# Product brief: firefighting quadcopter drone

**Who and why**
- Fire brigades need to drop extinguishing bombs on tall-building and forest fires that ladders and hoses cannot reach.

**Payload**
- Carry five stock dry-powder bombs, each 4.5 kg, 196 mm in diameter and 270 mm long, hung from a 1.5 mm wire sling.
- Drop any bomb on its own.
- Give a zoom and thermal view from level to straight down and to both sides, and warn of obstacles.

**Flight**
- Take-off mass with all bombs: at most 130 kg.
- Hover for at least 10 minutes fully loaded, with 20 % of the charge left.
- Hold station in gusts of 12 m/s.

**Ground handling**
- Ready to fly, it stands on a 4 × 4 m pad.
- Between calls it travels in a van space 1.4 m wide, 1.5 m long and 1.0 m high; bombs and their carriers may be stowed apart.
- Three people set it up in 10 minutes without tools.

**Safety**
- A loss of power must not drop a bomb.
- Crews load bombs with the rotors and releases dead.
- The rotors cannot start unless the aircraft is fully and safely set up.
- The crew can stop the rotors from outside their reach.

**Environment**
- Rain, hose spray and ash, in air up to 45 °C.

**Volume and maker**
- 300 a year.
- The maker is a metalworking and plastics shop with hand assembly. It cannot lay up carbon fibre.

---

## What 130 kg asks of four rotors

At the mass limit each rotor carries 130 × 9.81 / 4 = 319 N. Gusts need a reserve, so I ask for twice the weight in thrust.

Hover power falls as the propeller grows, and the pad allows a large one. I take a 1,575 mm propeller on a direct-drive motor of 45 rpm/V. Its peak is 675 N at 45 N·m and 2,330 rpm.

- **Reserve:** 4 × 675 / 1,275 N = 2.1 times the weight limit, for up to 3 s.
- **Torque in hover:** 45 × 319 / 675 = 21 N·m, against 25 N·m continuous.
- **Current:** 21 / 0.21 = 100 A, against the controller's 120 A.
- **Endurance:** 21 N·m at 1,600 rpm is 14.3 kW for four shafts, or about 238 A from 68.4 V at 88 % efficiency. Two 30 Ah packs then last 0.8 × 60 / 238 h = 12 minutes.

A 1,200 mm propeller would need 1,575 / 1,200 times the power and last only 9 minutes. Either pack alone can give 270 A, but its plug is rated for 200 A, with 400 A at the peak. At the mass limit, the loss of one pack leaves only a brief hover, to land; the plug's maker must say how long it bears 238 A.

## Getting 3.6 m into a van

The rotor discs span about 3.6 × 3.3 m, so the arms must shrink.

| Option | Result |
|---|---|
| Pull-off arms | Four loose arms, and power plugs to mate in the rain at every call |
| Arms hinged straight down | The front hinges stand 0.48 m up and the arms reach 0.89 m: they strike the ground |
| Arms folded along the sides on upright pins | Front and rear arms lie 149 mm apart in height; the rear tube hits the stowed front blades |
| The same, with pins leaning back 5° | 211 mm apart: chosen |

The frame stands 11° nose down, which gives most of that height difference. The stowed blades reach about 145 mm above their arm. The rear tube's underside is 211 − 25 = 186 mm above it.

The blades must fold too. A rigid propeller turned along the arm would make the folded aircraft 2.7 m long.

## The arm's load path

Peak lift acts 931 mm from the root, which is 628 N·m. The bought carbon tube is 50 × 45 mm. Where its sleeve ends it sees 675 × 639 / 4,220 mm³ = 102 MPa.

A milled knuckle turns between two cheeks on a 12 mm pin. The arm sweeps 33°, so its load splits at the root:

- **Bending, 527 N·m:** it passes through the side beam's web into a box cross member, at about 28 MPa, and meets the opposite arm's.
- **Twist, 342 N·m:** a round pin and a diamond pin 72 mm apart take 4.8 kN each. On the diamond's land that is 4,750 / (2.4 × 3) = 660 MPa, but the 6061 web yields in bearing at about 390. It needs a steel insert there, unless the bolts' friction is shown to carry the twist.

A sprung 10 mm pin locks the arm 118 mm from the hinge. A ramp lifts it as the arm opens, and it drops home by itself. One switch sees the arm and another sees the pin; all eight must be made before the motors arm.

## Five bombs that only fall on command

An electromagnet would drop its bomb when power fails. A hook needs no power if its pivot lies beside the load. Here the offset is 3 mm, so the bomb holds the hook on its stop with 4.5 × 9.81 × 0.003 = 0.13 N·m.

Four hooks hang on pull-out racks, 439 mm from the centre plane. The fifth hangs on a fixed tube, with a ring round the bomb against swinging. With one side empty, the trim is 2 × 44 N × 0.439 m = 39 N·m, about 10 N a rotor.

A ground pin enters each hook only when it is fully shut.

| Axis | Needs | Has |
|---|---|---|
| Rotor | 21 N·m hover at 130 kg | 25, peak 45 N·m |
| Hook | about 0.5 N·m, with friction | 1.5, stall 4 N·m |
| Camera yaw | about 0.1 N·m to reach 180°/s in 0.1 s | 0.2 N·m |
| Camera roll, pitch | under 0.07 N·m | 0.12 N·m |

The camera hangs on four soft dampers: 2 kg on 7.6 N/mm gives 10 Hz, below the rotors' 25 and 50 Hz.

## Pieces for 300 aircraft a year

Profiles and laser-cut sheet suit this volume. Moulds are kept for the shaped shells.

| Pieces | Material | Process and what it asks |
|---|---|---|
| Side beams, cross members, motor mounts | 6061 | Extruded; constant section, then drilled or milled |
| Power housing, ribbed mounts | 6063 | Extruded with screw ports |
| Decks, battery bay, brackets, lid | 5052 | Laser and brake; one thickness per piece |
| Arm roots, knuckles, propeller hubs | 7075 | Milled |
| Motor bases, bells | 6061 | Turned; fits cut in one chucking |
| Bearing liners, shafts, hinge pins | 420 stainless | Turned; shafts and hinge pins ground |
| Canopy, lower nose, rear cover | ASA | Moulded; 2.5 mm walls |
| Motor pods | PA6-GF30 | Moulded; 1° draft |
| Legs | 6061 | Bent tube, 28 mm |
| Hooks | 304 | Laser |
| Arm holders, battery guides | Acetal | Milled; laser and milled |

The steel liner keeps the bearing fits when the aluminium motor base is hot.

Carbon arm tubes and blades are bought finished. So are stators, magnets, bearings, controllers, batteries, camera, radars, radios and servos.

## Leads through a hinge

The power box hangs under its own lid, so it is wired and tested before the housing closes. Each arm's 16 mm² pair runs through cross member, root and a bell mouth in the knuckle. A coil in the tube holds 110 mm of slack for folding.

The plugs are single-pole, 13 and 12 mm across. They pass every hole and cannot be crossed, so an arm changes without cutting a lead.

The stop button or a hand transmitter opens the motor contactor and cuts the servo supply. Flight electronics stay live.

## Building and servicing it

1. Bolt the legs to the beams, then join the beams by cross members, centre tube and arm roots.
2. Fit the finished power box, battery bay and decks.
3. Mount electronics, covers, camera and radars.
4. Build each arm with its motor, pin it to its root, add its propeller and plug it in.
5. Add packs, racks and, last, bombs.

Screws into metal without a lock nut get thread-locking compound. Packs lift out after two thumb screws are eased and their latches turned.

## Check against the brief

| Target | Verdict |
|---|---|
| Five 4.5 kg bombs, dropped singly | Met: five separate hooks |
| 130 kg | Not yet shown: 106 to 118 kg on estimate. At 118 kg the parachute, the longer legs and the added switches have just 12 kg left, so all must be weighed |
| 10 min hover, 20 % left | Met by calculation: 12 min even at 130 kg, and 12.1 × √(288 / 318) = 11.5 min in the thinner air at 45 °C |
| 12 m/s gusts | To be tested; peak thrust is 2.1 times the weight limit |
| 4 × 4 m pad | Met: about 3.6 × 3.3 m |
| Van space 1.4 × 1.5 × 1.0 m | Met as drawn: about 1.2 × 1.3 × 0.87 m, racks off; the parachute, the moved radar and the longer legs must stay within the space too |
| Three people, 10 min, no tools | Arms, blades, racks and packs work by hand; time to be tested |
| Camera view, obstacle warning | Left and right are as seen from the front. Warning missed in part: the gimbal hides about 55° on the right from the scanning radar, and the front left bomb about 28° on the left. View missed in part: yaw of ±150° and pitch to straight down reach it, but the radar beside the camera cuts into a level view to the left over about 33°, and the legs cross the view to the sides. The scanning radar must move to where it and the camera do not cover each other and no bomb covers it; that place has to be worked out. For the buyer: is it enough if the aircraft turns to see past its legs? |
| No drop without power | Met: the load holds the hook shut |
| Dead loading, remote stop | Met as wired: button or hand transmitter cuts motors and servos; radio range and the rotors' run-down to be tested |
| Start interlock | Missed in part: it sees the arms and their lock pins, but not folded blades, open battery latches or loose racks, which need a checklist. The latches must get switches that also block arming, and so must each rack, on its pin and at its inner end, as the pin also drops home in front of a rack that stops short; a sensor that tells open blades from folded ones has to be worked out |
| Rain, spray, ash, 45 °C | Sealed units, drains and membranes; to be tested. Hose spray is not covered yet: the yaw motor is only IP54, the roll motor, camera, packs, their sockets and the motors' phase sockets have no rating, and the IP67 of radars and sensors proves dipping, not jets. All must withstand water jets (IPX5) |
| 300 a year, no carbon lay-up | No lay-up: met, as carbon parts are bought. 300 a year: not shown until machining and assembly hours are worked out |

The trade-offs, which I accept unless I say otherwise:

- Four rotors cannot fly on after one fails. I accept that only with an ejected parachute that is dead on the ground and stops the rotors as it fires, within the 130 − 118 = 12 kg still free; tests must find the lowest height at which it opens in time. Nobody may stand under the aircraft at any height, or downwind as far as it can drift, as 130 kg can kill on a parachute too.
- The camera ball stands only 20 mm off the ground. This one I cannot accept yet, as a stone or a hard landing can strike it: the legs must grow, by a length to be worked out within the van's height.
- Above about 45° its own housing blocks the view.
- Friction holds the folded blades, but nothing locks the rotors, so they need loose holders in the van.
- The racks must come off before the arms fold.

I have still to put these changes into the model that follows. The parachute, the added interlocks, the radar's new place, the root's pins, the longer legs and the water ratings hold up its release.

design.py (build123d, millimetres) builds the pieces and their assembly, and ends with product, the parts list, where each made piece names the folder of its shop programs. Its other words: bodies: what moves as one, the first standing still; joins: how the copies of a body hold; joints: a tree, each at 0 in the pose drawn; stops: copies that meet at the end of a range; springs: their two ends; cables: drawn only; order: each copy with the way it comes from, and how far; show: about six seconds of the product at work; bends: pressed aside as the other moves; yearly: how many are made in a year; spec: the ratings, loads, sizes and flows of such a product; drives: what moves each axis; tools: tool points with their payload; balances: it walks, flies, swims or balances. Part 1 of 5:

FILE: design.py
"""Heavy-lift firefighting quadcopter with folding arms and five bomb stations."""

import math
from collections import defaultdict
from functools import cache

from build123d import *


# Metric screws
PITCH = {3: 0.5, 4: 0.7, 5: 0.8, 6: 1, 8: 1.25, 10: 1.5, 16: 1, 18: 1.5}
CLEAR = {3: 3.4, 4: 4.5, 5: 5.5, 6: 6.6, 8: 9, 10: 10.5}
SEALED = {4: 4.3, 5: 5.3, 6: 6.4}  # close holes, for the O-ring under a self-sealing screw's head
CAP_HEAD = {3: 5.5, 4: 7, 5: 8.5, 6: 10, 8: 13}
BUTTON_HEAD = {3: (5.7, 1.65), 4: (7.6, 2.2), 5: (9.5, 2.75), 6: (10.5, 3.3), 8: (14, 4.4)}
SUNK_HEAD = {3: 6.7, 4: 9}
LOCK_NUT = {4: (7, 3.2, 5), 5: (8, 4.7, 6.2), 8: (13, 6.8, 9.2), 10: (16, 8.4, 11.4)}
WASHER = {5: (10, 5.3, 1), 8: (21, 8.4, 4), 10: (20, 10.5, 2)}  # ISO 7089; M8 is DIN 7349, thick enough to bridge the pivot sleeve's hole
CLINCH_HOLE, STUD_D, PIN_TIGHT = 5.4, 5, 0.02  # for an M4 self-clinching nut and an M5 flush stud; under the size of an m6 dowel
LEAD_IN, REAM_RUN, GLUE_GAP, SHELL, DRAFT = 0.5, 0.5, 0.2, 2.5, 1
CORNER_R, SHUT_OFF = SHELL / 2, 4  # inside every corner of a moulded wall; the lean of faces on which a mould shuts

# Frame: x across, y along the side beams, z square to them; it stands nose down
FRAME_Z, SLOPE = 556, 11
BEAM_X, BEAM_TOP, BEAM_WEB, BEAM_FLANGE, BEAM_WIDE = 220, 60, 3, 6, 40
BEAM_FROM, BEAM_TO, FLANGE_X = -430, 520, 200
ROOT_Y, ROOT_Z, HINGE_LEAN = 365, 5, 5
BOLT_SHIFT, BOLT_Y, BOLT_Z, LEAD_HOLE, SIGNAL_HOLE, HALL_LEAD = 6, 28, 20, 24, 8, (58, -22)
SOCKET_SIZE, SOCKET_PITCH, SENSOR_HOLE = (10, 5, 3), 14, 12  # a signal socket, and a hole that its plug passes
ROOT_DOWEL, ROOT_DOWEL_LONG, ROOT_DOWEL_Z, ROOT_DOWEL_DEEP = 8, 16, 36, 12  # a round pin and a diamond pin
DIAMOND_LAND, DIAMOND_FLANK = 2.4, 30
CROSS_WIDE, CROSS_HIGH, CROSS_WALL, CROSS_HOLE_X = 72, 56, 5, 160
FINGER_SLOT = (70, LEAD_HOLE)  # where an arm's plugs are picked out of the cross member
DECK_T, DECK_FLANGE, DECK_TAB, DECK_SCREW_Z = 2.5, 24, 130, 16
DECK_TOP = BEAM_TOP + DECK_T
DECK_SCREWS, BAY_SCREWS, REAR_SCREWS, BELLY_SCREWS = (-405, -250), (20, 124, 228), (310, 400, 490), (-345, -200)
DECK_HOLES, REAR_HOLES = [(-140, -266), (90, -266), (-90, -266)], [(-160, 318), (160, 318)]
COVER_SCREWS, GROMMET_D, PANEL_HOLE = (-105, 105), 26, 16.25
BOARD_AT, BOARD_SIZE, BOARD_HOLES, BOARD_T, STANDOFF = (110, -335), (100, 70), (90, 60), 1.6, 8
BOARD_PLUGS = [(13 * k - 32.5, y) for y in (27, -28) for k in range(6)] + [(-43, 0)]  # five servos, supply; three lamps, spots, link, programming; stop
BOARD_SCREW_HOLE, SUPPLY_PADS, LED_PADS, LED_LACING = 3.2, 7.2, 4.2, 10.2  # the soldered leads of payload board and lamps
# Cased units: size, sockets in each row of the front, in the back and in the lid
CASES = {"Flight controller": ((84, 54, 20), (5,), 0, 0, 0), "CAN hub": ((96, 56, 36), (6, 6, 5), 2, 0, 108),
         "Satellite receiver": ((86, 60, 24), (3,), 0, 0, 98), "Radio": ((100, 66, 28), (3,), 0, 0, 112), "Stop receiver": ((68, 40, 20), (4,), 0, 0, 80),
         "Converter": ((100, 44, 24), (), 0, 5, 80), "Gimbal controller": ((44, 36, 12), (2,), 1, 0, 28)}
FRONT_UNITS, LUG_T, UNIT_THREAD = {"Flight controller": (0, -345), "CAN hub": (-110, -340)}, 3, 6
REAR_UNITS = {"Satellite receiver": (-70, 400), "Radio": (70, 400), "Stop receiver": (-80, 484)}

# Ribbed housing with the bus bars
BOX_Y, BOX_WIDE, BOX_LONG, BOX_HIGH, BOX_WALL, BOX_RIB, BOX_RIB_PITCH = -289, 254, 178, 132, 3.2, 3, 20
BOX_PORTS, BELLY_T, FLOOR_T, BREATHER_Y = (236, 160), 3, 3, -72  # the breather drain lies at the floor's lowest edge
SEAL_T, SEAL_GAP, SEAL_SPACER_D, SEAL_GRIP = 4, 2.5, 10, 0.4  # foam, squeezed by 37 % down to the four spacers that it grips
BAR_WIDE, BAR_T, BAR_APART, TERMINAL_D, TERMINAL_LONG, TERMINAL_M, TERMINAL_DEEP = 14, 5, 20, 12, 30, 6, 11  # all hangs under the lid
PACK_PLUG_X, ARM_PLUGS_X, PLUGS_Y = 42, {1: 72, -1: 102}, 28
PLUG_SIZE, PLUG_WALL, PLUG_SEAT, PLUG_SCREW, PLUG_TIGHT = (16, 38, 32), 2.5, -4, 27, 0.06
POLE_PLUG_D = {1: 13, -1: 12}  # an arm's plus and minus plugs pass every hole on their way, and do not fit crosswise
FUSE_HOLES, FUSE_T, CONTACTOR, CONTACTOR_SCREW, CONTACTOR_SUPPLY = 30, 1, (56, 60, 24), 20, 18
CONVERTER_AT, OUTLETS, OUTLET_LONG = (52, -54), [(30 * k, 70) for k in range(-2, 3)], 12
ARM_LEAD, PACK_LEAD, RAIL_LEAD = 8, 11, 5

# Batteries and their bay
PACK_WIDE, PACK_THICK, PACK_HIGH, PACK_FLOOR, PACKS_Y = 267, 120, 330, -215, (62, 186)
BAY_T, BAY_X, BAY_FROM, BAY_TO, SOCKET_X, SOCKET_SCREW = 3, 135, -4, 252, 159, 30
SOCKET_BODY, SOCKET_FLANGE, SOCKET_FLOAT, FLOAT_D, PACK_PLUG = (24, 42), 4, 1.5, 10, (18, 35)
GUIDE_WIDE, GUIDE_T, GUIDE_FROM, GUIDE_TO, GUIDE_SCREWS, GUIDE_PLAY = 20, 10, -208, 58, (-168, 10), 0.8
GUIDE_TIP, GUIDE_TAPER, GROOVE_FLARE = (8, 7), (90, 30), (6, 30)  # width and thickness at the top, and the length of each taper
GUIDES = {1: (-30, 30), -1: (0,)}  # two on the plug's side and one opposite, so that a turned pack is refused at the rim
TRAY_TOP, BAY_SLOT, BAY_SLOTS, BAY_SLOT_Z = -182, (32, 200), (-62, 17, 96), -72
TRAY_STUDS, TRAY_STUD_Z, TRAY_WINDOW = (-108, -36, 36, 108), -197, (200, 80)
SWAY_Y, SWAY_HOLE, SWAY_RIM, SWAY_TRIM, SWAY_STUDS = -97, 160, 19, 2.5, [(x, y) for x in (-116, 116) for y in (9, 45)]
PACK_TOP, EAR_TOP, PLUG_FLOOR = PACK_FLOOR + PACK_HIGH, 95, -10
LATCH_PAD, PAD_SQUEEZE = (16, 10), 2
LATCH_X, LATCH_Z, LATCH_LONG, LATCH_T, LATCH_PAD_Y = 170, EAR_TOP + LATCH_PAD[1] - PAD_SQUEEZE, 68, 4, 26

# Shells. Canopy rows: y, crown height, ridge x, shoulder x and height, edge x and height
CANOPY = [(-566, 15, 74, 98, 10, 158, 10), (-517, 64, 94, 134, 54, 200, 36), (-459, 100, 114, 174, 88, 248, 60),
          (-384, 122, 128, 196, 108, 262, 74), (-301, 128, 132, 196, 116, 252, 80), (-215, 124, 130, 186, 114, 238, 82)]
CANOPY_BACK, CANOPY_WIDE, CANOPY_REAR_WIDE, CROWN_RISE, GROOVE_DEEP, GROOVE_HALF, BLEND = -222, 262, 236, 5, 7, 15, 7
CREASE_SHARE = (0.02, 0.15, 0.15, 0.1, 0.03)  # of each facet's width, from the crown outward, that goes into the round of a crease
SEAM = [(-600, -4), (-552, -13), (-505, 21), (-443, 26), (-432, DECK_TOP)]
NOSE_Y, NOSE_Z, NOSE_WIDE, NOSE_LEAN, NOSE_BACK = -551, 438, 156, 1.5, -84
NOSE_CORNER, CHIN_Z, CHIN_Y, NOSE_FLOOR = (258, -443), 404, -483, 358
NICHES, NICHE_Z, NICHE_Y, SENSOR_Y = [(-85, 54), (0, 46), (85, 54)], 390, -474, -502
NOSE_SCREW_X, NOSE_SCREW_Z, BEZEL_SCREW, SENSOR_SCREW, DRAIN_AT = 120, -4, (133, 13), 12, (42, -470)
WINDOW_LONG, WINDOW_HIGH, BEZEL_RIM, BEZEL_PROUD, BEZEL_DEEP, BEZEL_LEDGE, PANE_T = 216, 58, 4, 4, 14, -4, 2
REFLECTOR_FLOOR, SPOT_X, SPOT_D, SPOT_SCREW, SPOT_FLANGE, SPOT_BACK = -10, 79, 30, 24, 3, 20
REAR_FROM, REAR_TO, REAR_WIDE, REAR_TOP, HUMP_WIDE, HUMP_TOP = 290, 520, 222, 136, 146, 151
INTAKE_X, INTAKE_Z, INTAKE_LONG, INTAKE_HIGH = 90, 135, 86, 17
POST_AT, POST_D, POST_HIGH, STOP_Z = (172, 436), 38, 66, 100

# Legs: corners of the tube's centre line in its own plane, along the beam and down from it
LEG_D, LEG_WALL, LEG_BEND, LEG_SPLAY = 28, 2, 56, 6.3
LEG = [(-403, 0), (-624, 362), (-470, 404.5), (-305, 324), (215, 428), (470, 647), (425, 0)]
LEG_SOCKET_D, LEG_SOCKET_LONG, LEG_STOP, LEG_SCREWS = 40, 66, 28, {-1: (-8, 8), 1: (3, 9)}
LEG_LUG_T, LEG_LUG_FROM, LEG_NUT_HOLE, ACCESS_HOLE = 8, -2, 8.7, 12  # the front screws go up through a lug into clinch nuts, the rear ones are reached from above
LEG_BORE = LEG_D + 0.4  # room for the drawn tube at its largest, with its powder coat
BRACE_D, BRACE_DOWN, TEE_NOSE, BRACE_STOP = {-1: 28, 1: 20}, {-1: 137, 1: 305}, 48, 20
CLAMP_SLIT, CLAMP_EAR, CLAMP_ROOT = 2, 9, 3.2
LEG_CLAMP = dict(bore=LEG_BORE, wall=4.8, wide=26, pad=22, pad_wide=38, pad_screw=5, apart=26)
LAMP_DOWN, LAMP_SIZE, LAMP_DEEP, LAMP_FLOOR, LAMP_LEDGE, LAMP_LEAD_Z = 292, (62, 105), 22, 4, 13.4, 9
LAMP_GLAND, LAMP_LEAD, LAMP_CHANNEL, LAMP_DRAIN, LAMP_DRAIN_X = 8, 3, 22, 3.5, 6  # the lead enters from below, beside two drains
LAMP_SHIFT, LAMP_RIM, LAMP_SLOT, LAMP_SLOT_Y = -7, 3, (32, 6.5), 43
LED_BOARD, LED_HOLES, LENS_SPACER, LENS_SEAL = (70, 44), (62, 34), 5, (1.5, 1)  # the seal is foam, free and squeezed
SHELF_T, SHELF_CLAMP_X, MOUNT_X, MOUNT_Y = 4, 140, 85, -365
RING_D, RING_HIGH, RING_PORT, RING_RIBS = 114, 56, 52, 16
RING_DRAIN, RING_DRAIN_AT = (6, 2), 90 + 180 / RING_RIBS  # a notch across the foot, between two ribs
RADAR_D, RADAR_HIGH, RADAR_BOSS = 96, 135, (20, 15)  # the boss lifts its socket off the wet flange
BRACKET_T, BRACKET_WIDE, BRACKET_BOLT_X, BRACKET_DROP, BRACKET_ARM, BRACKET_TILT = 3, 90, 30, 122, 112, -8  # the radar looks ahead, against the pitch in cruise
CRUSH_SLEEVE_D, RADAR_LEAD_Y = 8, 25

# Gimbal, about the middle of the ball
BALL_D, BALL_FLAT = 124, 43
CHEEK_D = 83  # leaves a land on the rim of a cheek, where the sphere would run out to a knife edge
NECK_D, NECK_SHOWS, NECK_BORE, NECK_SCREWS, SEAT_D, SEAT_HOLE, SEAT_T = 62, 10, 46, 27, 116, 70, 2
DAMPER_D, DAMPER_HIGH, DAMPER_HOLE, DAMPERS_R = 16, 18, 8, 43  # 2 kg stand on four of 1.9 N/mm: 10 Hz, against 25 and 50 from the rotors
CUP_D, CUP_TOP, CUP_BOTTOM, CUP_WALL, CUP_FLOOR, CUP_POST_X = 158, 116, 81, 3, 2, 66
YAW_D, YAW_SCREWS, YAW_ARM_Z, GIMBAL_T, YAW_ARM_WIDE, GIMBAL_UNIT_Y = 46, 12, 64, 7, 36, 50
CUP_LEAD_AT, CUP_LEAD_Z = 50, 104  # the lead enters the back of the wall from a drip loop
FORK_BACK, FORK_HIGH, FORK_T, ROLL_D, ROLL_LONG, CHEEK_SCREW = 66, 30, 6, 40, 16, 7
FORK_X = BALL_FLAT + 1
YAW_ARM_BACK = FORK_BACK + GIMBAL_T + ROLL_LONG
LENSES = {"Range window": ((2, -60, 14), 38), "Zoom window": ((20, -49, -32), 46), "Thermal window": ((-25, -48, -31), 38)}

# Arm: x outward from the side beam, z along the fold pin
SWEEP, ARM_LONG, FOLD = 33, 931, 123
TUBE_D, TUBE_WALL, TUBE_FROM, TUBE_PAST = 50, 2.5, 60, 44
SLEEVE_D, SLEEVE_BORE, SLEEVE_TO, COLLAR_D, COLLAR_LONG, PEG_X = 55, TUBE_D + 2 * GLUE_GAP, 292, 60, 46, 78
PIN_AT, PIN_D, BUSH_D, BUSH_LONG, BUSH_FLANGE, BUSH_SEAT = (38, 44), 12, 16, 20, (19, 2), 19.5
LOCK_AT, LOCK_D, LOCK_DEEP, LOCK_LIFT, LOCK_THREAD, BARREL_D, BARREL_TOP = (132, -27), 10, 9, 11, 18, 25, 66
KNOB_D, KNOB_HIGH, SWITCH_GAP = 38, 8, 0.5
ROOT_HALF, CHEEK_Z, ROOT_T, ROOT_SPAN, ROOT_SEAT = 44, 32, 14, (-56, 40), 5.5
KNUCKLE_TO, KNUCKLE_HALF, KNUCKLE_BACK, KNUCKLE_BORE, KNUCKLE_EDGE = 146, 36, 34, 42, 1
RAMP_FROM, RAMP_FOOT, RAMP_ANGLE = 99, -50, 30  # it lifts the lock pin as the arm is swung open
BUFFER, BUFFER_Y, BUFFER_HOLE, BUFFER_SEAT = (10, 6), -46, 10.5, 5  # rubber in the stop face takes up the play of the lock pin
THROAT_D, FLARE_R, FLARE_D, FLARE_RIM = 24, 20, 45, 2  # the bell mouth that the leads bend over
HOLDER_X, HOLDER_T, HOLDER_SCREWS = 272, 16, (-46, -68)
HOLDER_CATCH = 8  # each jaw reaches so far past the middle of the collar, and bites it by 1
CANT = {-1: 3, 1: 8}
SLACK_FROM, SLACK_TO, SLACK_R, SLACK_TURNS = 140, 600, 14, 4  # 110 of spare lead in the tube
TUBE_BORE = TUBE_D + 0.1  # in the clamps; the tube is ground
ARM_CLAMP = dict(bore=TUBE_BORE, wall=4, wide=18, pad=33, pad_wide=44, pad_screw=4, apart=34)

# Motor, about its axis, from the tube's centre line
MOUNT_TOP, MOUNT_LONG, MOUNT_WIDE, MOUNT_T, MOUNT_CLAMP_X, MOTOR_BOLTS, PILOT_D, PILOT_DEEP = 33, 88, 96, 8, 28, (30, 74), 56, 2.5
BASE_D, BASE_T, STATOR_D, STATOR_BORE, STATOR_Z, STATOR_HIGH = 100, 12, 138, 64, 62, 25
LINER_D, LINER_TIGHT, LINER_BORE, LINER_FLANGE = 48, 0.06, 37, 2  # shrunk into the base, and tight in it up to 110 C
CIRCLIP_T, CIRCLIP_BORE, CIRCLIP_GROOVE = 1.75, 36, (44.5, 1.85)  # DIN 472 for a 42 bore
STATOR_KEY, STATOR_KEY_LONG, STATOR_KEY_Z, STATOR_KEY_PROUD = 4, 10, 68, 3
BEARING, BEARINGS_Z, SPACER_D, BEARING_SPRING = (20, 42, 12), (41, 79), 26, (41, 35, 2)  # 6004, and the wave spring under the upper one
BELL_D, BELL_FROM, BELL_TOP, BELL_WEB, BELL_BOSS, MAGNET_D, MAGNET_Z = 155, 54, 99, 5, 113, 150, (60, 89)
VENTS, VENT_WIDE, VENT_FROM, VENT_FLOOR, VENT_R = 10, 24, 68, 93, 6  # the notches in the bell's top edge
SHAFT_HEAD, SHAFT_TIGHT, RETAINER_SCREW, HUB_T, HUB_PLATE_T, HUB_BLOCK = (28, 3), 0.05, 5, 8, 6, 60
HUB_BOLTS = (36, 28)  # an oblong, so that the hub goes on only with its pivot bolts over two of the bell's cooling holes
PIVOT_X, ROOT_R, BLADE_T, WASHER_T, BLADE_BUSH_D = 58, 24, 15, 0.5, 20
PIVOT_D, PIVOT_SPIGOT, SPIGOT_LONG, PIVOT_BORE, SPIGOT_PLAY, PIVOT_PLAY = 16, 12, 5.5, 8.3, 0.04, 0.1
ROOT_NIP, SLEEVE_SHORT = 0.04, 0.4  # hub block and sleeve are lower than a root with its washers, so that the plates grip the root
BLADE_Z = BELL_BOSS + HUB_T + WASHER_T + BLADE_T / 2
HUB_TOP = BLADE_Z + BLADE_T / 2 + WASHER_T - ROOT_NIP
# Blade rows: x from the pivot, chord ahead of and behind it, pitch angle, thickness, droop
BLADE_SHANK = [(0, 23.9, 23.9, 0, 14, 0), (30, 23.9, 23.9, 0, 14, 0)]
BLADE_NECK = [BLADE_SHANK[-1], (60, 26, 34, 8, 13.5, 0), (90, 31, 52, 16, 12, 0.8), (120, 35, 65, 19.5, 11, 1.5), (150, 36, 69, 20, 10.5, 2)]
BLADE_SPAN = [BLADE_NECK[-1], (266, 35, 65, 16.5, 10, 3), (382, 31, 55, 13, 8.6, 2), (498, 27, 46, 10.5, 7.3, -2), (614, 21, 38, 8.5, 5.6, -8), (729, 8, 28, 7, 3, -16)]
BLADE, BLADE_EDGE = (BLADE_SHANK, BLADE_NECK, BLADE_SPAN), 0.8  # where the two skins meet
BLADE_CAMBER, CHORD_MARKS = 0.035, [0, 0.08, 0.3, 0.55, 0.8, 1]
SHANK_FILL, FOIL_FILL = (0, 0.5, 0.94, 1, 0.75, 0), (0, 0.62, 1, 0.8, 0.4, 0)  # share of the thickness at each mark
HUB_STOWED = {-1: 75, 1: 90}  # the hub's angle to the arm when the blades are laid back
BLADES_AT = {"front right": 96, "front left": 95, "rear right": 97, "rear left": 87}
ESC_FROM, ESC_TO, ESC_WIDE, ESC_PLATE_T, ESC_HIGH, ESC_ROOM, ESC_FIN = -250, -112, 62, 3, 28, 20, 5
ESC_CLAMPS, ESC_HOLE_X, ESC_SCREWS, WHIP_X, WHIP_LONG = (-188, -166), -222, (126, 50), -268, 172
ESC_WINDOW, PHASE_PITCH, PHASE_Z = (26, 12), 8, 7.5  # the sockets of the three phase leads
POD_FROM, POD_TO, POD_WIDE, POD_TOP, POD_BOTTOM, POD_SCREW, POD_BLEND = -140, 98, 81, 51, -34, (-38, 29), 7
POD_ARCH = [(66, -46), (30, -10), (-18, 16), (-72, 15), (-116, -2)]
POD_PANEL, POD_PANEL_PROUD = (20, -22, 36), 1  # half width, foot and top of the panel on the tip

# Bomb stations: x outward along the outrigger, from the middle of the hook
STATION_X, STATIONS_Y, CENTRE_STATION = 439, (-236, 191), (-45, 17)
RIG_D, RIG_WALL, RIG_PAST, RIG_SOCKET_LONG, RIG_PIN_X, RIG_SCREW = 25, 2, 22, 32, 22, 25
RIG_SOCKET_R, RIG_FLANGE_R, PEG_HOLE, PLUNGER_LIFT, RIG_BORE = 21, 31, 5.1, 5, RIG_D + 0.2
RIG_KEY, RIG_KEY_X, RIG_KEY_WIDE, CONTACT_GAP, RIG_PLUG_FLANGE = (4, 30), 27, 4.2, 1, 2
RACK_OUT = 1150
HOOK_Z, HOOK_SEAT, HOOK_T, HOOK_SWING, HOOK_LIP, HORN_SCREW, HORN_SPIGOT = -56, 28, 5, 75, 1, 7, 1.5
HOOK_Y, LEVER_AT, LEVER_LONG, LEVER_WIDE, LEVER_STOP = -3, -120, 32, 7, 16  # the pivot lies beside the sling, so that the load holds the hook on its stop
LIP_AT, SLING_RISE = 40, 3.5  # by this angle the opening hook has lifted the sling over its lip
SAFETY_AT, SAFETY_M, SAFETY_PIN, SAFETY_HOLE, SAFETY_LIFT = (11, -70), 6, 4, 4.3, 4  # a plunger that pins the shut hook on the ground
RELEASE_FROM, RELEASE_FACE, RELEASE_WIDE, RELEASE_TOP, RELEASE_BOTTOM, NOTCH_Z = -50, 6, 40, 18, -94, -77
SERVO_WALL, SERVO_Z, SERVO_HOLES, COVER_T, RELEASE_BOLT_X, RIG_LEAD_X = (-16, -6), -46, (10, 48), 8, -25, -66
COVER_BOLTS, COVER_DOWELS, PRONG_X, PRONG_TOP = [(-15, 13), (15, -13)], [(15, 13), (-15, -13)], HOOK_T / 2 + 0.5, -74
DOWEL, DOWEL_SEAT, HOOK_PIN_SEAT = (4, 12), 7, 5.5  # the cover's dowels and the hook's pin
SLING_WIRE, SLING_WIDE, BOMB_TOP, BOMB_EYE = 1.5, 22, -125, 8
BOMB = [(21, 0), (44, -52), (72, -116), (93, -176), (98, -213), (89, -250), (56, -269)]

X, Y, Z = Vector(1, 0, 0), Vector(0, 1, 0), Vector(0, 0, 1)
BASE = (Align.CENTER, Align.CENTER, Align.MIN)
SIDES = (1, -1)
FRAME = Pos(0, 0, FRAME_Z) * Rot(X=SLOPE)


# ---------------------------------------------------------------- Places

def sin(degrees):
    return math.sin(math.radians(degrees))


def cos(degrees):
    return math.cos(math.radians(degrees))


def tan(degrees):
    return math.tan(math.radians(degrees))


def point(place, *xyz):
    return (place * Pos(Vector(*xyz))).position


def way(place, *xyz):
    return point(place, *xyz) - place.position


def facing(at, out, x_dir=None):
    """A place whose z axis points along out."""
    return Plane(Vector(at), x_dir=x_dir, z_dir=Vector(out)).location


def grid(wide, high):
    return [(a * wide / 2, b * high / 2) for a in SIDES for b in SIDES]


def ring(radius, count, start=0):
    return [(radius * cos(start + 360 * k / count), radius * sin(start + 360 * k / count)) for k in range(count)]


def root_frame(end):
    """Cross member and fold pins of the front (-1) or rear (1) arms, on the frame."""
    return Pos(0, end * ROOT_Y, end * ROOT_Z) * Rot(X=-SLOPE - HINGE_LEAN)


def on_root(x, y):
    """A point of the arm, in the axes of its root."""
    return x * cos(SWEEP) + y * sin(SWEEP), y * cos(SWEEP) - x * sin(SWEEP)


HOLDER_OUT = on_root(*PIN_AT)[0] + PIN_AT[1]
HOLDER_ALONG = on_root(*PIN_AT)[1] + HOLDER_X - PIN_AT[0]


def holder_place(side, end):
    """The rear arm folds into a holder that reaches up, the front arm into one that reaches down."""
    return root_frame(end) * facing((side * (BEAM_X + HOLDER_OUT), -end * HOLDER_ALONG, 0), -side * end * Y, side * X)


def station_place(side, y, z=0):
    """On the beam's outer face, level with the ground."""
    return Pos(side * BEAM_X, y, z) * Rot(X=-SLOPE) * Rot(Z=90 - 90 * side)


def leg_plane(side):
    down = Vector(side * sin(LEG_SPLAY), 0, -cos(LEG_SPLAY))
    return facing((side * FLANGE_X, 0, -BEAM_TOP), Y.cross(down), Y)


def leg_axis(side, end, down=0):
    """A point so far down the front or rear leg, and the way up along it."""
    top, low = (LEG[0], LEG[1]) if end < 0 else (LEG[-1], LEG[-2])
    up = way(leg_plane(side), Vector(top) - Vector(low)).normalized()
    return point(leg_plane(side), *top) - up * down, up


def on_leg(side, end, down, toward):
    """A place on a leg, z up the tube and y as near to toward as it can be."""
    at, up = leg_axis(side, end, down)
    return facing(at, up, toward.cross(up))


def leg_mitre(end):
    return leg_axis(1, end)[1].get_angle(Z)


def leg_socket_place(side, end):
    return on_leg(side, end, 0, Z) * Rot(Z=90)


def leg_socket_top(end):
    return Rot(Y=leg_mitre(end))


def leg_screws(end, z=0):
    """On a socket's top face."""
    x, y = LEG_SCREWS[end]
    return [(x, side * y, z) for side in SIDES]


def leg_screws_on_frame(side, end):
    return [point(leg_socket_place(side, end) * leg_socket_top(end), p) for p in leg_screws(end)]


def brace_tilt(end):
    return leg_axis(1, end)[1].get_angle(X) - 90


def brace_at(end):
    return point(FRAME, leg_axis(1, end, BRACE_DOWN[end])[0])


SHELF_Z = brace_at(-1).Z - LEG_CLAMP["pad"] - SHELF_T
SHELF_BRACE = brace_at(-1).Y - MOUNT_Y
NOSE_FACE = facing((0, NOSE_Y, NOSE_Z), (0, -cos(NOSE_LEAN), -sin(NOSE_LEAN)), X)
NOSE_REAR = FRAME * root_frame(-1) * facing((0, NOSE_BACK, 0), Y, -X)
NOSE_GAP = -NOSE_BACK - BOLT_SHIFT - CROSS_WIDE / 2


def cover_wall(y, out):
    """The outer face of a cover's end wall, which leans in by the draft."""
    return facing((0, y, DECK_TOP), (0, out * cos(DRAFT), sin(DRAFT)), -out * X)


STOP_PLACE = cover_wall(REAR_TO, 1) * Pos(0, STOP_Z - DECK_TOP, 0)


# ---------------------------------------------------------------- Features

def hole(at, along, d, deep):
    add(Solid.make_cylinder(d / 2, deep, Plane(Vector(at), z_dir=Vector(along))), mode=Mode.SUBTRACT)


def tapped(at, along, m, deep):
    """A blind thread, and the core drill's run past it."""
    hole(at, along, m, deep)
    hole(at, along, round(m - PITCH[m] + 0.01, 1), deep + 2 * PITCH[m])


def sunk(at, along, d, mouth):
    """A 90 degree countersink or lead-in on a hole."""
    add(Solid.make_cone(mouth / 2, d / 2, (mouth - d) / 2, Plane(Vector(at), z_dir=Vector(along))), mode=Mode.SUBTRACT)


def seat(at, along, d, deep):
    """A fitting bore with its lead-in."""
    hole(at, along, d, deep)
    sunk(at, along, d, d + 2 * LEAD_IN)


def sunk_screw_hole(at, along, deep, m=3):
    hole(at, along, CLEAR[m], deep)
    sunk(at, along, CLEAR[m], SUNK_HEAD[m])


def block(x0, x1, y0, y1, z0, z1, r=0, mode=Mode.ADD):
    """A block between its faces; r rounds its upright edges."""
    with BuildSketch(Plane(((x0 + x1) / 2, (y0 + y1) / 2, z0))) as plan:
        RectangleRounded(x1 - x0, y1 - y0, r) if r else Rectangle(x1 - x0, y1 - y0)
    extrude(plan.sketch, z1 - z0, mode=mode)


def outline(*corners):
    """A face from corners (u, v), or (u, v, radius) where they are rounded."""
    with BuildSketch(mode=Mode.PRIVATE) as shape:
        area = sum(a[0] * b[1] - a[1] * b[0] for a, b in zip(corners, corners[1:] + corners[:1]))
        Polygon(*[c[:2] for c in corners][::1 if area > 0 else -1], align=None)
        for c in corners:
            if len(c) > 2:
                fillet(shape.vertices().sort_by_distance((*c[:2], 0))[0], c[2])
    return shape.sketch


def mirrored(*corners):
    """The whole outline from the corners of its right half."""
    return outline(*corners, *[(-c[0], *c[1:]) for c in corners[::-1]])


def turned(*corners, at=Plane.XY):
    """Revolves corners (r, z), or (r, z, chamfer), about z."""
    points = []
    for before, c, after in zip(corners[-1:] + corners, corners, corners[1:] + corners[:1]):
        here = Vector(*c[:2])
        points += [here + (Vector(*n[:2]) - here).normalized() * c[2] for n in (before, after)] if len(c) > 2 else [here]
    revolve(at * (Plane.XZ * outline(*[(p.X, p.Y) for p in points])), Axis(at.origin, at.z_dir))


def tube(d, bore, z0, z1, edge=0):
    c = (edge,) if edge else ()
    turned((bore / 2, z0, *(c if bore else ())), (d / 2, z0, *c), (d / 2, z1, *c), (bore / 2, z1, *(c if bore else ())))


def folded(line, t, plane, half):
    """Sheet along a centre line, bent at an inside radius of its thickness."""
    with BuildSketch(plane) as section:
        with BuildLine():
            FilletPolyline(*line, radius=1.5 * t)
        trace(line_width=t)
    extrude(section.sketch, half, both=True)


def facet(a, b, c):
    """The plane through three points that run anticlockwise seen from outside."""
    a, b, c = Vector(a), Vector(b), Vector(c)
    return Plane(a, z_dir=(b - a).cross(c - a))


def both_sides(*planes):
    flip = lambda v: Vector(-v.X, v.Y, v.Z)
    return [*planes, *(Plane(flip(p.origin), z_dir=flip(p.z_dir)) for p in planes)]


def faceted(planes, inset, stock):
    """What is left of the stock behind the planes, each moved in by inset."""
    for plane in planes:
        stock = stock.split(plane.offset(-inset), Keep.BOTTOM)
    return stock


def blended(planes, inset, stock, r):
    """The same with all edges rounded, to r at the outer skin."""
    return faceted(planes, r, stock).offset_3d([], r - inset)


def rounded(joined, r, *bodies, where=lambda edge: True):
    """A body that was joined or cut from these, with a fillet along the edges where they meet."""
    return joined.solid().fillet(r, new_edges(*bodies, combined=joined).filter_by(where))


def stock(x0, x1, y0, y1, z0, z1):
    return Solid.make_box(x1 - x0, y1 - y0, z1 - z0, Plane((x0, y0, z0)))


# ---------------------------------------------------------------- Frame

BEAM_SECTION = [(BEAM_X, -BEAM_TOP), (BEAM_X, BEAM_TOP), (BEAM_X - BEAM_WIDE, BEAM_TOP), (BEAM_X - BEAM_WIDE, BEAM_TOP - BEAM_FLANGE),
                (BEAM_X - BEAM_WEB, BEAM_TOP - BEAM_FLANGE), (BEAM_X - BEAM_WEB, BEAM_FLANGE - BEAM_TOP),
                (BEAM_X - BEAM_WIDE, BEAM_FLANGE - BEAM_TOP), (BEAM_X - BEAM_WIDE, -BEAM_TOP)]


@cache
def make_side_beam_right():
    with BuildPart() as beam:
        extrude(Plane.XZ.offset(-BEAM_TO) * outline(*BEAM_SECTION), BEAM_TO - BEAM_FROM)
        for end in SIDES:
            centre = root_frame(end) * Pos(BEAM_X, end * BOLT_SHIFT, 0)
            hole(centre.position, -X, LEAD_HOLE, BEAM_WEB)
            for y, z in grid(2 * BOLT_Y, 2 * BOLT_Z):
                hole(point(centre, 0, y, z), -X, CLEAR[8], BEAM_WEB)
            for side in SIDES:
                hole(point(centre, 0, 0, side * ROOT_DOWEL_Z), -X, ROOT_DOWEL + PIN_TIGHT, BEAM_WEB)
            hole(point(root_frame(end), BEAM_X, -end * HALL_LEAD[0], HALL_LEAD[1]), -X, SENSOR_HOLE, BEAM_WEB)
            for y in HOLDER_SCREWS:
                hole(point(holder_place(1, end), -HOLDER_OUT, y, 0), -X, CLEAR[6], BEAM_WEB)
        for at in leg_screws_on_frame(1, -1):
            hole(at, Z, LEG_NUT_HOLE, BEAM_FLANGE)
        for at in leg_screws_on_frame(1, 1):
            hole(at, Z, CLEAR[6], BEAM_FLANGE)
            hole((at.X, at.Y, BEAM_TOP), -Z, ACCESS_HOLE, BEAM_FLANGE)
        for place in [station_place(1, y) for y in STATIONS_Y] + [station_place(1, *CENTRE_STATION)]:
            for side in SIDES:
                hole(point(place, 0, 0, side * RIG_SCREW), -X, CLEAR[5], BEAM_WEB)
        for y in STATIONS_Y:
            hole((BEAM_X, y, 0), -X, 16, BEAM_WEB)  # M16 x 1 for the rack's socket
        for y in DECK_SCREWS + BAY_SCREWS + REAR_SCREWS:
            hole((FLANGE_X, y, BEAM_TOP), -Z, 4, BEAM_FLANGE)
        for y in BELLY_SCREWS:
            hole((FLANGE_X, y, -BEAM_TOP), Z, 4, BEAM_FLANGE)
    return beam.part


@cache
def make_side_beam_left():
    with BuildPart() as beam:
        add(make_side_beam_right().mirror(Plane.YZ))
    return beam.part


CROSS_HALF = BEAM_X - BEAM_WEB


def cross_section():
    """A box with a screw port in each corner"""
    with BuildSketch() as section:
        RectangleRounded(CROSS_WIDE, CROSS_HIGH, 6)
        RectangleRounded(CROSS_WIDE - 2 * CROSS_WALL, CROSS_HIGH - 6, 2, mode=Mode.SUBTRACT)
        with Locations(*grid(2 * BOLT_Y, 2 * BOLT_Z)):
            RectangleRounded(15, 15, 5.5)
            Circle(3.4, mode=Mode.SUBTRACT)
    return section.sketch


@cache
def make_cross_member():
    """Its -y side looks away from the middle of the frame."""
    with BuildPart() as member:
        extrude(Plane.YZ * cross_section(), CROSS_HALF, both=True)
        for side in SIDES:
            for y, z in grid(2 * BOLT_Y, 2 * BOLT_Z):
                hole((side * CROSS_HALF, y, z), -side * X, 8, 20)
            hole((side * NOSE_SCREW_X, -CROSS_WIDE / 2, NOSE_SCREW_Z), Y, 4, 6)
        with BuildSketch(Plane.XZ.offset(-CROSS_WIDE / 2)):
            with Locations(*ring(CROSS_HOLE_X, 2)):
                SlotOverall(*FINGER_SLOT)
        extrude(amount=CROSS_WALL, mode=Mode.SUBTRACT)
    return member.part


def deck_tab(y, out):
    """Centre line of the tab that a cover's end wall is screwed to."""
    wall = cover_wall(y, out)
    foot, top = (point(wall, 0, v, -SHELL - DECK_T / 2) for v in (0, DECK_FLANGE))
    level = BEAM_TOP + DECK_T / 2
    return [(foot.Y + out * (foot.Z - level) * tan(DRAFT), level), (top.Y, top.Z)]


DECK_EDGE = SHELL + 2 * DECK_T + 0.5
FRONT_DECK_LINE = [(-300, BEAM_TOP + DECK_T / 2), *deck_tab(CANOPY_BACK, 1)]
REAR_DECK_LINE = [*deck_tab(REAR_FROM, -1)[::-1], *deck_tab(REAR_TO, 1)]


def tab_holes(y, out):
    for x in COVER_SCREWS:
        wall = cover_wall(y, out)
        hole(point(wall, x, DECK_SCREW_Z, -SHELL), way(wall, -Z), CLINCH_HOLE, DECK_T)


def lugs(units):
    """Where the units at these places are screwed down."""
    return [(x + side * CASES[name][-1] / 2, y) for name, (x, y) in units.items() if CASES[name][-1] for side in SIDES]


@cache
def make_front_deck():
    with BuildPart() as deck:
        plan = mirrored((CANOPY_WIDE - 6, BEAM_FROM, 4), (CANOPY_REAR_WIDE, CANOPY_BACK - DECK_EDGE, 4))
        extrude(Pos(Z=BEAM_TOP) * plan, DECK_T)
        folded(FRONT_DECK_LINE, DECK_T, Plane.YZ, DECK_TAB)
        tab_holes(CANOPY_BACK, 1)
        for x, y in [(side * FLANGE_X, y) for side in SIDES for y in DECK_SCREWS]:
            hole((x, y, BEAM_TOP), Z, CLEAR[4], DECK_T)
        for x, y in DECK_HOLES:
            hole((x, y, BEAM_TOP), Z, GROMMET_D, DECK_T)
        for x, y in lugs(FRONT_UNITS):
            hole((x, y, BEAM_TOP), Z, CLINCH_HOLE, DECK_T)
        for x, y in grid(*BOARD_HOLES):
            hole((BOARD_AT[0] + x, BOARD_AT[1] + y, BEAM_TOP), Z, 4.2, DECK_T)
    return deck.part


@cache
def make_rear_deck():
    with BuildPart() as deck:
        block(-REAR_WIDE, REAR_WIDE, REAR_FROM + DECK_EDGE, REAR_TO - DECK_EDGE, BEAM_TOP, DECK_TOP, 4)
        folded(REAR_DECK_LINE, DECK_T, Plane.YZ, DECK_TAB)
        tab_holes(REAR_FROM, -1)
        tab_holes(REAR_TO, 1)
        for x, y in [(side * FLANGE_X, y) for side in SIDES for y in REAR_SCREWS]:
            hole((x, y, BEAM_TOP), Z, CLEAR[4], DECK_T)
        for x, y in REAR_HOLES:
            hole((x, y, BEAM_TOP), Z, GROMMET_D, DECK_T)
        for x, y in lugs(REAR_UNITS):
            hole((x, y, BEAM_TOP), Z, CLINCH_HOLE, DECK_T)
        for at in leg_screws_on_frame(1, 1) + leg_screws_on_frame(-1, 1):
            hole((at.X, at.Y, BEAM_TOP), Z, ACCESS_HOLE, DECK_T)
    return deck.part


PLUS_Y, MINUS_Y = PLUGS_Y - BAR_APART / 2, PLUGS_Y + BAR_APART / 2
MOTOR_BAR_Y, CONTACTOR_Y = PLUS_Y - FUSE_HOLES, PLUS_Y - FUSE_HOLES / 2
PACKS_X, FUSES_X = [side * PACK_PLUG_X for side in SIDES], [side * x for side in SIDES for x in ARM_PLUGS_X.values()]
PLUG_SCREWS = [(x, PLUGS_Y + side * PLUG_SCREW) for x in PACKS_X + FUSES_X for side in SIDES]
CONTACTOR_SCREWS = [(side * CONTACTOR_SCREW, CONTACTOR_Y) for side in SIDES]
CONVERTER_SCREWS = lugs({"Converter": CONVERTER_AT}) + lugs({"Converter": (-CONVERTER_AT[0], CONVERTER_AT[1])})


@cache
def make_belly_plate():
    """Carries the ribbed housing, is its lid and cools what hangs in it; about the housing's middle"""
    with BuildPart() as plate:
        front, back, neck = -BOX_LONG / 2 - BOX_RIB, BELLY_SCREWS[1] - BOX_Y + 14, BELLY_SCREWS[0] - BOX_Y - 14
        extrude(mirrored((BOX_WIDE / 2 + BOX_RIB, front, 6), (BOX_WIDE / 2 + 22, neck, 6), (BEAM_X, neck, 6), (BEAM_X, back, 6)), BELLY_T)
        with BuildSketch():
            with Locations(*[(x, PLUGS_Y) for x in PACKS_X + FUSES_X]):
                RectangleRounded(*(v + 2 * PLUG_WALL + 0.6 for v in PLUG_SIZE[:2]), 2)
        extrude(amount=BELLY_T, mode=Mode.SUBTRACT)
        for x, y in PLUG_SCREWS + CONTACTOR_SCREWS + CONVERTER_SCREWS:
            hole((x, y, 0), Z, SEALED[4], BELLY_T)
        for x in FUSES_X:
            hole((x, MOTOR_BAR_Y, 0), Z, SEALED[TERMINAL_M], BELLY_T)
        for x, y in OUTLETS:
            hole((x, y, 0), Z, PANEL_HOLE, BELLY_T)
        for side in SIDES:
            block(side * 156 - 14, side * 156 + 14, -30, 70, 0, BELLY_T, 12, Mode.SUBTRACT)
            for y in BELLY_SCREWS:
                hole((side * FLANGE_X, y - BOX_Y, 0), Z, CLEAR[4], BELLY_T)
        for x, y in grid(*BOX_PORTS):
            hole((x, y, 0), Z, CLEAR[5], BELLY_T)
    return plate.part


@cache
def make_housing_seal():
    with BuildPart() as seal:
        with BuildSketch():
            RectangleRounded(BOX_WIDE, BOX_LONG, 9)
            RectangleRounded(BOX_WIDE - 16, BOX_LONG - 16, 36, mode=Mode.SUBTRACT)
            with Locations(*grid(*BOX_PORTS)):
                Circle((SEAL_SPACER_D - SEAL_GRIP) / 2, mode=Mode.SUBTRACT)
        extrude(amount=SEAL_T)
    return seal.part


def housing_section():
    with BuildSketch() as section:
        RectangleRounded(BOX_WIDE, BOX_LONG, 9)
        with GridLocations(BOX_RIB_PITCH, 0, 12, 1):
            Rectangle(6, BOX_LONG + 2 * BOX_RIB)
        with GridLocations(0, BOX_RIB_PITCH, 1, 8):
            Rectangle(BOX_WIDE + 2 * BOX_RIB, 6)
        RectangleRounded(BOX_WIDE - 2 * BOX_WALL, BOX_LONG - 2 * BOX_WALL, 5.8, mode=Mode.SUBTRACT)
        with Locations(*grid(*BOX_PORTS)):
            Circle(6.5)
            Circle(2.1, mode=Mode.SUBTRACT)
    return section.sketch


@cache
def make_ribbed_housing():
    with BuildPart() as housing:
        extrude(housing_section(), BOX_HIGH)
        for x, y in grid(*BOX_PORTS):
            hole((x, y, 0), Z, 5, 14)
            hole((x, y, BOX_HIGH), -Z, 5, 14)
    return housing.part


@cache
def make_housing_floor():
    with BuildPart() as floor:
        block(-BOX_WIDE / 2 - BOX_RIB, BOX_WIDE / 2 + BOX_RIB, -BOX_LONG / 2 - BOX_RIB, BOX_LONG / 2 + BOX_RIB, 0, FLOOR_T, 12)
        for x, y in grid(*BOX_PORTS):
            hole((x, y, 0), Z, CLEAR[5], FLOOR_T)
        hole((0, BREATHER_Y, 0), Z, 16, FLOOR_T)  # M16 x 1
    return floor.part


def copper_bar(holes):
    long = max(holes) + BAR_WIDE / 2
    with BuildPart() as bar:
        block(-long, long, -BAR_WIDE / 2, BAR_WIDE / 2, 0, BAR_T, 2)
        for x in holes:
            hole((x, 0, 0), Z, CLEAR[TERMINAL_M], BAR_T)
    return bar.part


@cache
def make_bus_bar():
    """One joins all minus poles, the other the contactor and the four fuses."""
    return copper_bar([0, *PACKS_X, *FUSES_X])


@cache
def make_pack_link():
    """Joins the plus poles of both packs to the contactor."""
    return copper_bar([0, *PACKS_X])


BAY_Y, BAY_TOP, BAY_LONG, TRAY_X = (BAY_FROM + BAY_TO) / 2, BEAM_TOP + BAY_T, BAY_TO - BAY_FROM, BAY_X + 1.5 * BAY_T
BAY_LINE = [(BAY_X + BAY_T / 2, PACK_FLOOR + BAY_T + 1), (BAY_X + BAY_T / 2, BEAM_TOP + BAY_T / 2), (BEAM_X, BEAM_TOP + BAY_T / 2)]
TRAY_LINE = [(-TRAY_X, TRAY_TOP), (-TRAY_X, PACK_FLOOR - BAY_T / 2), (TRAY_X, PACK_FLOOR - BAY_T / 2), (TRAY_X, TRAY_TOP)]
PACKS = [y - BAY_Y for y in PACKS_Y]
GUIDES_Y = [pack + y for pack, side in zip(PACKS, SIDES) for y in GUIDES[side]]


@cache
def make_bay_side():
    """Hangs on a side beam and carries one pack's socket; y = 0 is the middle of the bay."""
    wide, long = (v / 2 + SOCKET_FLOAT for v in SOCKET_BODY)
    with BuildPart() as side:
        folded(BAY_LINE, BAY_T, Plane.XZ, BAY_LONG / 2)
        block(SOCKET_X - wide, SOCKET_X + wide, PACKS[0] - long, PACKS[0] + long, BEAM_TOP, BAY_TOP, 3, Mode.SUBTRACT)
        hole((LATCH_X, 0, BEAM_TOP), Z, CLEAR[6], BAY_T)
        for y in BAY_SCREWS:
            hole((FLANGE_X, y - BAY_Y, BEAM_TOP), Z, CLEAR[4], BAY_T)
        for end in SIDES:
            hole((SOCKET_X, PACKS[0] + end * SOCKET_SCREW, BEAM_TOP), Z, CLEAR[4], BAY_T)
        for y, z in [(y, z) for y in GUIDES_Y for z in GUIDE_SCREWS]:
            hole((BAY_X, y, z), X, CLEAR[4], BAY_T)
        for y in TRAY_STUDS:
            hole((BAY_X, y, TRAY_STUD_Z), X, STUD_D, BAY_T)
        with BuildSketch(Plane.YZ.offset(BAY_X)):
            with Locations(*[(y, BAY_SLOT_Z) for y in BAY_SLOTS]):
                RectangleRounded(*BAY_SLOT, 8)
        extrude(amount=BAY_T, mode=Mode.SUBTRACT)
    return side.part


@cache
def make_bay_tray():
    """Eight M5 studs with lock nuts carry it, 88 N each at full thrust"""
    wide, long = (v / 2 for v in TRAY_WINDOW)
    with BuildPart() as tray:
        folded(TRAY_LINE, BAY_T, Plane.XZ, BAY_LONG / 2)
        for y in PACKS:
            block(-wide, wide, y - long, y + long, PACK_FLOOR - BAY_T, PACK_FLOOR, 15, Mode.SUBTRACT)
        for y in TRAY_STUDS:
            hole((-BEAM_X, y, TRAY_STUD_Z), X, CLEAR[5], 2 * BEAM_X)
        for x, y in SWAY_STUDS:
            hole((x, y - BAY_Y, PACK_FLOOR), -Z, STUD_D, BAY_T)
    return tray.part


@cache
def make_sway_brace():
    """Rings the centre bomb above its widest part, so that it cannot swing and yet falls free"""
    (x, y), window = max(SWAY_STUDS), PACKS_Y[0] - TRAY_WINDOW[1] / 2
    with BuildPart() as brace:
        with BuildSketch():
            with Locations((0, SWAY_Y)):
                Circle(SWAY_HOLE / 2 + SWAY_RIM)
            with Locations((x, y), (-x, y)):
                Circle(12)
            make_hull()
            with Locations((0, window)):
                RectangleRounded(*TRAY_WINDOW, 15, align=(Align.CENTER, Align.MIN), mode=Mode.SUBTRACT)
            with Locations((0, SWAY_Y)):
                Circle(SWAY_HOLE / 2, mode=Mode.SUBTRACT)
            with Locations(*SWAY_STUDS):
                Circle(CLEAR[5] / 2, mode=Mode.SUBTRACT)
        extrude(amount=BAY_T)
    return brace.part

@cache
def make_battery_guide():
    """It reaches up to the rim, and tapers there in width and thickness; x is the height on the frame."""
    (tip, thin), (taper, ramp), half = GUIDE_TIP, GUIDE_TAPER, GUIDE_WIDE / 2
    plan = outline((GUIDE_FROM, -half), (GUIDE_TO - taper, -half), (GUIDE_TO, -tip / 2, 3), (GUIDE_TO, tip / 2, 3), (GUIDE_TO - taper, half), (GUIDE_FROM, half))
    with BuildPart() as guide:
        extrude(plan, GUIDE_T)
        split(bisect_by=Plane((GUIDE_TO, 0, thin), z_dir=(GUIDE_T - thin, 0, ramp)), keep=Keep.BOTTOM)
        for x in GUIDE_SCREWS:
            sunk_screw_hole((x, 0, GUIDE_T), -Z, GUIDE_T, 4)
    return guide.part


@cache
def make_latch_post():
    """With the latch down on it, each pad is squeezed by 1 to 3 on a pack's ear"""
    high = LATCH_Z - BAY_TOP
    with BuildPart() as post:
        tube(16, 0, 0, high, LEAD_IN)
        tapped((0, 0, 0), Z, 6, 12)
        tapped((0, 0, high), -Z, 6, 12)
    return post.part


@cache
def make_battery_latch():
    """Clamped across both packs by a thumb screw; eased and given a quarter turn, it frees them"""
    with BuildPart() as latch:
        with BuildSketch():
            SlotOverall(LATCH_LONG, 24, rotation=90)
            Circle(CLEAR[6] / 2, mode=Mode.SUBTRACT)
        extrude(amount=LATCH_T)
    return latch.part


@cache
def make_arm_holder():
    """The folded arm's rubber collar is pushed between the catches of both jaws, and lies in the throat."""
    r = COLLAR_D / 2 + 0.05
    gap = math.sqrt(r ** 2 - HOLDER_CATCH ** 2)
    mouth = [(HOLDER_CATCH, gap), (HOLDER_CATCH + 1, gap), (16, r), (12, 44)]
    with BuildPart() as holder:
        with BuildSketch(Plane.XY.offset(-HOLDER_T / 2)):
            with BuildLine():
                Polyline(*[(x, -y) for x, y in mouth])
                FilletPolyline((12, -44), (-52, -52), (-74, -80), radius=16)
                Polyline((-74, -80), (-HOLDER_OUT, -80), (-HOLDER_OUT, -32), (-62, 26))
                ThreePointArc((-62, 26), (-24, 53), mouth[-1])
                Polyline(*mouth)
                ThreePointArc(mouth[0], (-r, 0), (HOLDER_CATCH, -gap))
            make_face()
        extrude(amount=HOLDER_T)
        for y in HOLDER_SCREWS:
            tapped((-HOLDER_OUT, y, 0), X, 6, 15)
    return holder.part


# ---------------------------------------------------------------- Shells

def nose_walls():
    """Face and flanks, which the canopy and the lower nose share."""
    corner = point(NOSE_FACE, NOSE_WIDE, 0, 0)
    flank = facet(corner, (*NOSE_CORNER, 490), point(NOSE_FACE, NOSE_WIDE + 1, 50, 0))
    return [Plane(NOSE_FACE), *both_sides(flank)]


def under_seam():
    """All that lies on the lower nose's side of the seam, on the frame."""
    return Solid.extrude((Plane.YZ.offset(-400) * outline(*SEAM, (-150, DECK_TOP), (-150, -300), (SEAM[0][0], -300))).face(), 800 * X)


def window(deep):
    with BuildSketch(mode=Mode.PRIVATE) as slot:
        SlotOverall(WINDOW_LONG, WINDOW_HIGH)
    return Solid.extrude((NOSE_FACE * Pos(Z=6) * slot.sketch).face(), way(NOSE_FACE, 0, 0, -deep - 6))


def canopy_section(row, drop):
    y, crown, ridge, shoulder, shoulder_z, edge, edge_z = row
    deep = GROOVE_DEEP * (shoulder - ridge) / 64
    out = (edge + 25, edge_z + 25 * (edge_z - shoulder_z) / (edge - shoulder) - 1.15 * drop)
    rim = crown - CROWN_RISE - drop
    half = [(0, rim + 2 * CROWN_RISE), (ridge - GROOVE_HALF, rim), (ridge, rim - deep), (ridge + GROOVE_HALF, rim - deep / 4), (shoulder, shoulder_z - 1.1 * drop), out, (out[0], -40)]
    apex, *_, brim, foot = corners = [Vector(x, y, z) for x, z in half]
    beside = lambda k, n: corners[k] + (corners[n] - corners[k]) * CREASE_SHARE[min(k, n)]
    creases = [Edge.make_bezier(beside(k, k - 1), corners[k], beside(k, k + 1)) for k in range(1, len(CREASE_SHARE))]
    right = [edge for crease, end in zip(creases, [c @ 0 for c in creases[1:]] + [brim]) for edge in (crease, Edge.make_line(crease @ 1, end))] + [Edge.make_line(brim, foot)]
    left = [edge.mirror(Plane.YZ) for edge in right]
    return Wire([Edge.make_bezier(left[0] @ 0, apex, right[0] @ 0), *right, Edge.make_line(foot, left[-1] @ 1), *left[::-1]])


@cache
def canopy_body(inset):
    near = [(CANOPY[max(k - 1, 0)], CANOPY[min(k + 1, len(CANOPY) - 1)]) for k in range(len(CANOPY))]
    crown = Solid.make_loft([canopy_section(row, inset * math.hypot(1, (b[1] - a[1]) / (b[0] - a[0]))) for row, (a, b) in zip(CANOPY, near)])
    flank = facet((CANOPY_WIDE, -436, DECK_TOP), (CANOPY_REAR_WIDE, CANOPY_BACK, DECK_TOP), (CANOPY_REAR_WIDE - 2, CANOPY_BACK, DECK_TOP + 50))
    walls = [Plane(FRAME.inverse() * p.location) for p in nose_walls()] + both_sides(flank) + [Plane(cover_wall(CANOPY_BACK, 1))]
    plan = blended(walls, inset, stock(-300, 300, -620, -200, -60, 160), BLEND)
    return rounded(crown & plan, CORNER_R + SHELL - inset, crown, plan, where=lambda edge: edge.center().Z > 0)


def wall_holes(y, out):
    for x in COVER_SCREWS:
        wall = cover_wall(y, out)
        hole(point(wall, x, DECK_SCREW_Z, 0), way(wall, -Z), CLEAR[4], SHELL)


@cache
def make_canopy(drilled=True):
    face = FRAME.inverse() * NOSE_FACE
    with BuildPart() as canopy:
        add(canopy_body(0))
        add(canopy_body(SHELL), mode=Mode.SUBTRACT)
        add([under_seam(), window(SHELL + 2).moved(FRAME.inverse())], mode=Mode.SUBTRACT)
        if drilled:
            wall_holes(CANOPY_BACK, 1)
            for side in SIDES:
                hole(point(face, side * BEZEL_SCREW[0], BEZEL_SCREW[1], 0), way(face, -Z), CLEAR[4], SHELL)
    return canopy.part


@cache
def nose_body(inset):
    chin = Vector(NOSE_WIDE, NOSE_Y + 1, CHIN_Z)
    heel = Vector(NOSE_WIDE - 6, CHIN_Y, NOSE_FLOOR)
    walls = [*nose_walls(), Plane(NOSE_REAR), Plane((0, 0, NOSE_FLOOR), z_dir=-Z), facet(chin, chin - X, heel),
             *both_sides(facet(chin, heel, (NOSE_CORNER[0] - 3, NOSE_CORNER[1] - 4, 426)))]
    body = blended(walls, inset, stock(-300, 300, -600, -400, 300, 560), BLEND)
    for x, wide in NICHES:
        sides = [Plane((x + side * (wide / 2 - 3), 0, NICHE_Z), z_dir=(side, 0, 0.15)) for side in SIDES]
        back, roof = Plane((0, NICHE_Y - 8, NICHE_Z), z_dir=(0, 1, 0.3)), Plane((0, 0, NICHE_Z))
        niche = blended([*sides, back, roof], -inset, stock(-200, 200, -600, -400, 340, 420), 3)
        body = rounded(body - niche, CORNER_R + SHELL - inset, body, niche)
    return body


@cache
def make_lower_nose(drilled=True):
    with BuildPart() as nose:
        add(nose_body(0))
        add(nose_body(SHELL), mode=Mode.SUBTRACT)
        add(under_seam().moved(FRAME), mode=Mode.INTERSECT)
        add(window(SHELL + 2), mode=Mode.SUBTRACT)
        for x, _ in NICHES[:2]:
            hole((x, SENSOR_Y, NICHE_Z), Z, SENSOR_HOLE, SHELL)
            for side in SIDES:
                hole((x + side * SENSOR_SCREW, SENSOR_Y, NICHE_Z), Z, CLEAR[3], SHELL)
        for side in SIDES:
            hole((side * DRAIN_AT[0], DRAIN_AT[1], NOSE_FLOOR), Z, 4, SHELL)
        if drilled:
            for side in SIDES:
                hole(point(NOSE_REAR, side * NOSE_SCREW_X, NOSE_SCREW_Z, 0), way(NOSE_REAR, -Z), CLEAR[4], SHELL)
    return nose.part


@cache
def make_nose_spacer():
    with BuildPart() as spacer:
        tube(16, CLEAR[4], 0, NOSE_GAP, 0.3)
    return spacer.part


LED_ROOM = (LED_BOARD[0] + 6, LED_BOARD[1] + 4)
LENS_SIZE = (LAMP_SIZE[0] - 2 * LAMP_RIM, LED_ROOM[0] + 8)


def lamp_seat(top, ledge, floor, at=Pos()):
    """A room the size of an LED board, and a narrower well between its four screws."""
    with BuildSketch(Plane(at).offset(ledge)) as room:
        RectangleRounded(*LED_ROOM, 4)
    extrude(room.sketch, top - ledge, mode=Mode.SUBTRACT)
    with BuildSketch(Plane(at).offset(floor)) as well:
        RectangleRounded(LED_HOLES[0] - 12, LED_HOLES[1] + 6, 4)
    extrude(well.sketch, ledge - floor, mode=Mode.SUBTRACT)


@cache
def make_bezel():
    """z = 0 lies against the inside of the nose; the LED board and the two spots are screwed to its back"""
    with BuildPart() as bezel:
        with BuildSketch(Plane.XY.offset(-BEZEL_DEEP)):
            SlotOverall(WINDOW_LONG - 0.6, WINDOW_HIGH - 0.6)
            RectangleRounded(2 * BEZEL_SCREW[0] + 16, 2 * BEZEL_SCREW[1] + 12, 6)
            fillet(vertices().filter_by(lambda v: 80 < abs(v.X) < WINDOW_LONG / 2), 6)
        extrude(amount=BEZEL_DEEP)
        with BuildSketch():
            SlotOverall(WINDOW_LONG - 0.6, WINDOW_HIGH - 0.6)
        extrude(amount=BEZEL_PROUD)
        with BuildSketch(Plane.XY.offset(BEZEL_PROUD - PANE_T)):
            SlotOverall(WINDOW_LONG - 2 * BEZEL_RIM + 2, WINDOW_HIGH - 2 * BEZEL_RIM + 2)
        extrude(amount=PANE_T, mode=Mode.SUBTRACT)
        lamp_seat(BEZEL_PROUD, BEZEL_LEDGE, -BEZEL_DEEP)
        for x, y in grid(*LED_HOLES) + grid(2 * SPOT_X, 2 * SPOT_SCREW):
            tapped((x, y, -BEZEL_DEEP), Z, 3, 7.5)
        for side in SIDES:
            reflector = outline((side * 44, -20, 4), (side * 56, 0), (side * 44, 20, 4), (side * 84, 20, 8), (side * 100, 0, 8), (side * 84, -20, 8))
            extrude(Pos(Z=REFLECTOR_FLOOR) * reflector, BEZEL_PROUD - REFLECTOR_FLOOR, mode=Mode.SUBTRACT)
            hole((side * SPOT_X, 0, -BEZEL_DEEP), Z, SPOT_D + 0.3, BEZEL_DEEP)
            hole((side * BEZEL_SCREW[0], BEZEL_SCREW[1], 0), -Z, 4, BEZEL_DEEP)
    return bezel.part


@cache
def make_nose_window():
    with BuildPart() as pane:
        with BuildSketch():
            SlotOverall(WINDOW_LONG - 2 * BEZEL_RIM + 1.6, WINDOW_HIGH - 2 * BEZEL_RIM + 1.6)
        extrude(amount=PANE_T)
    return pane.part
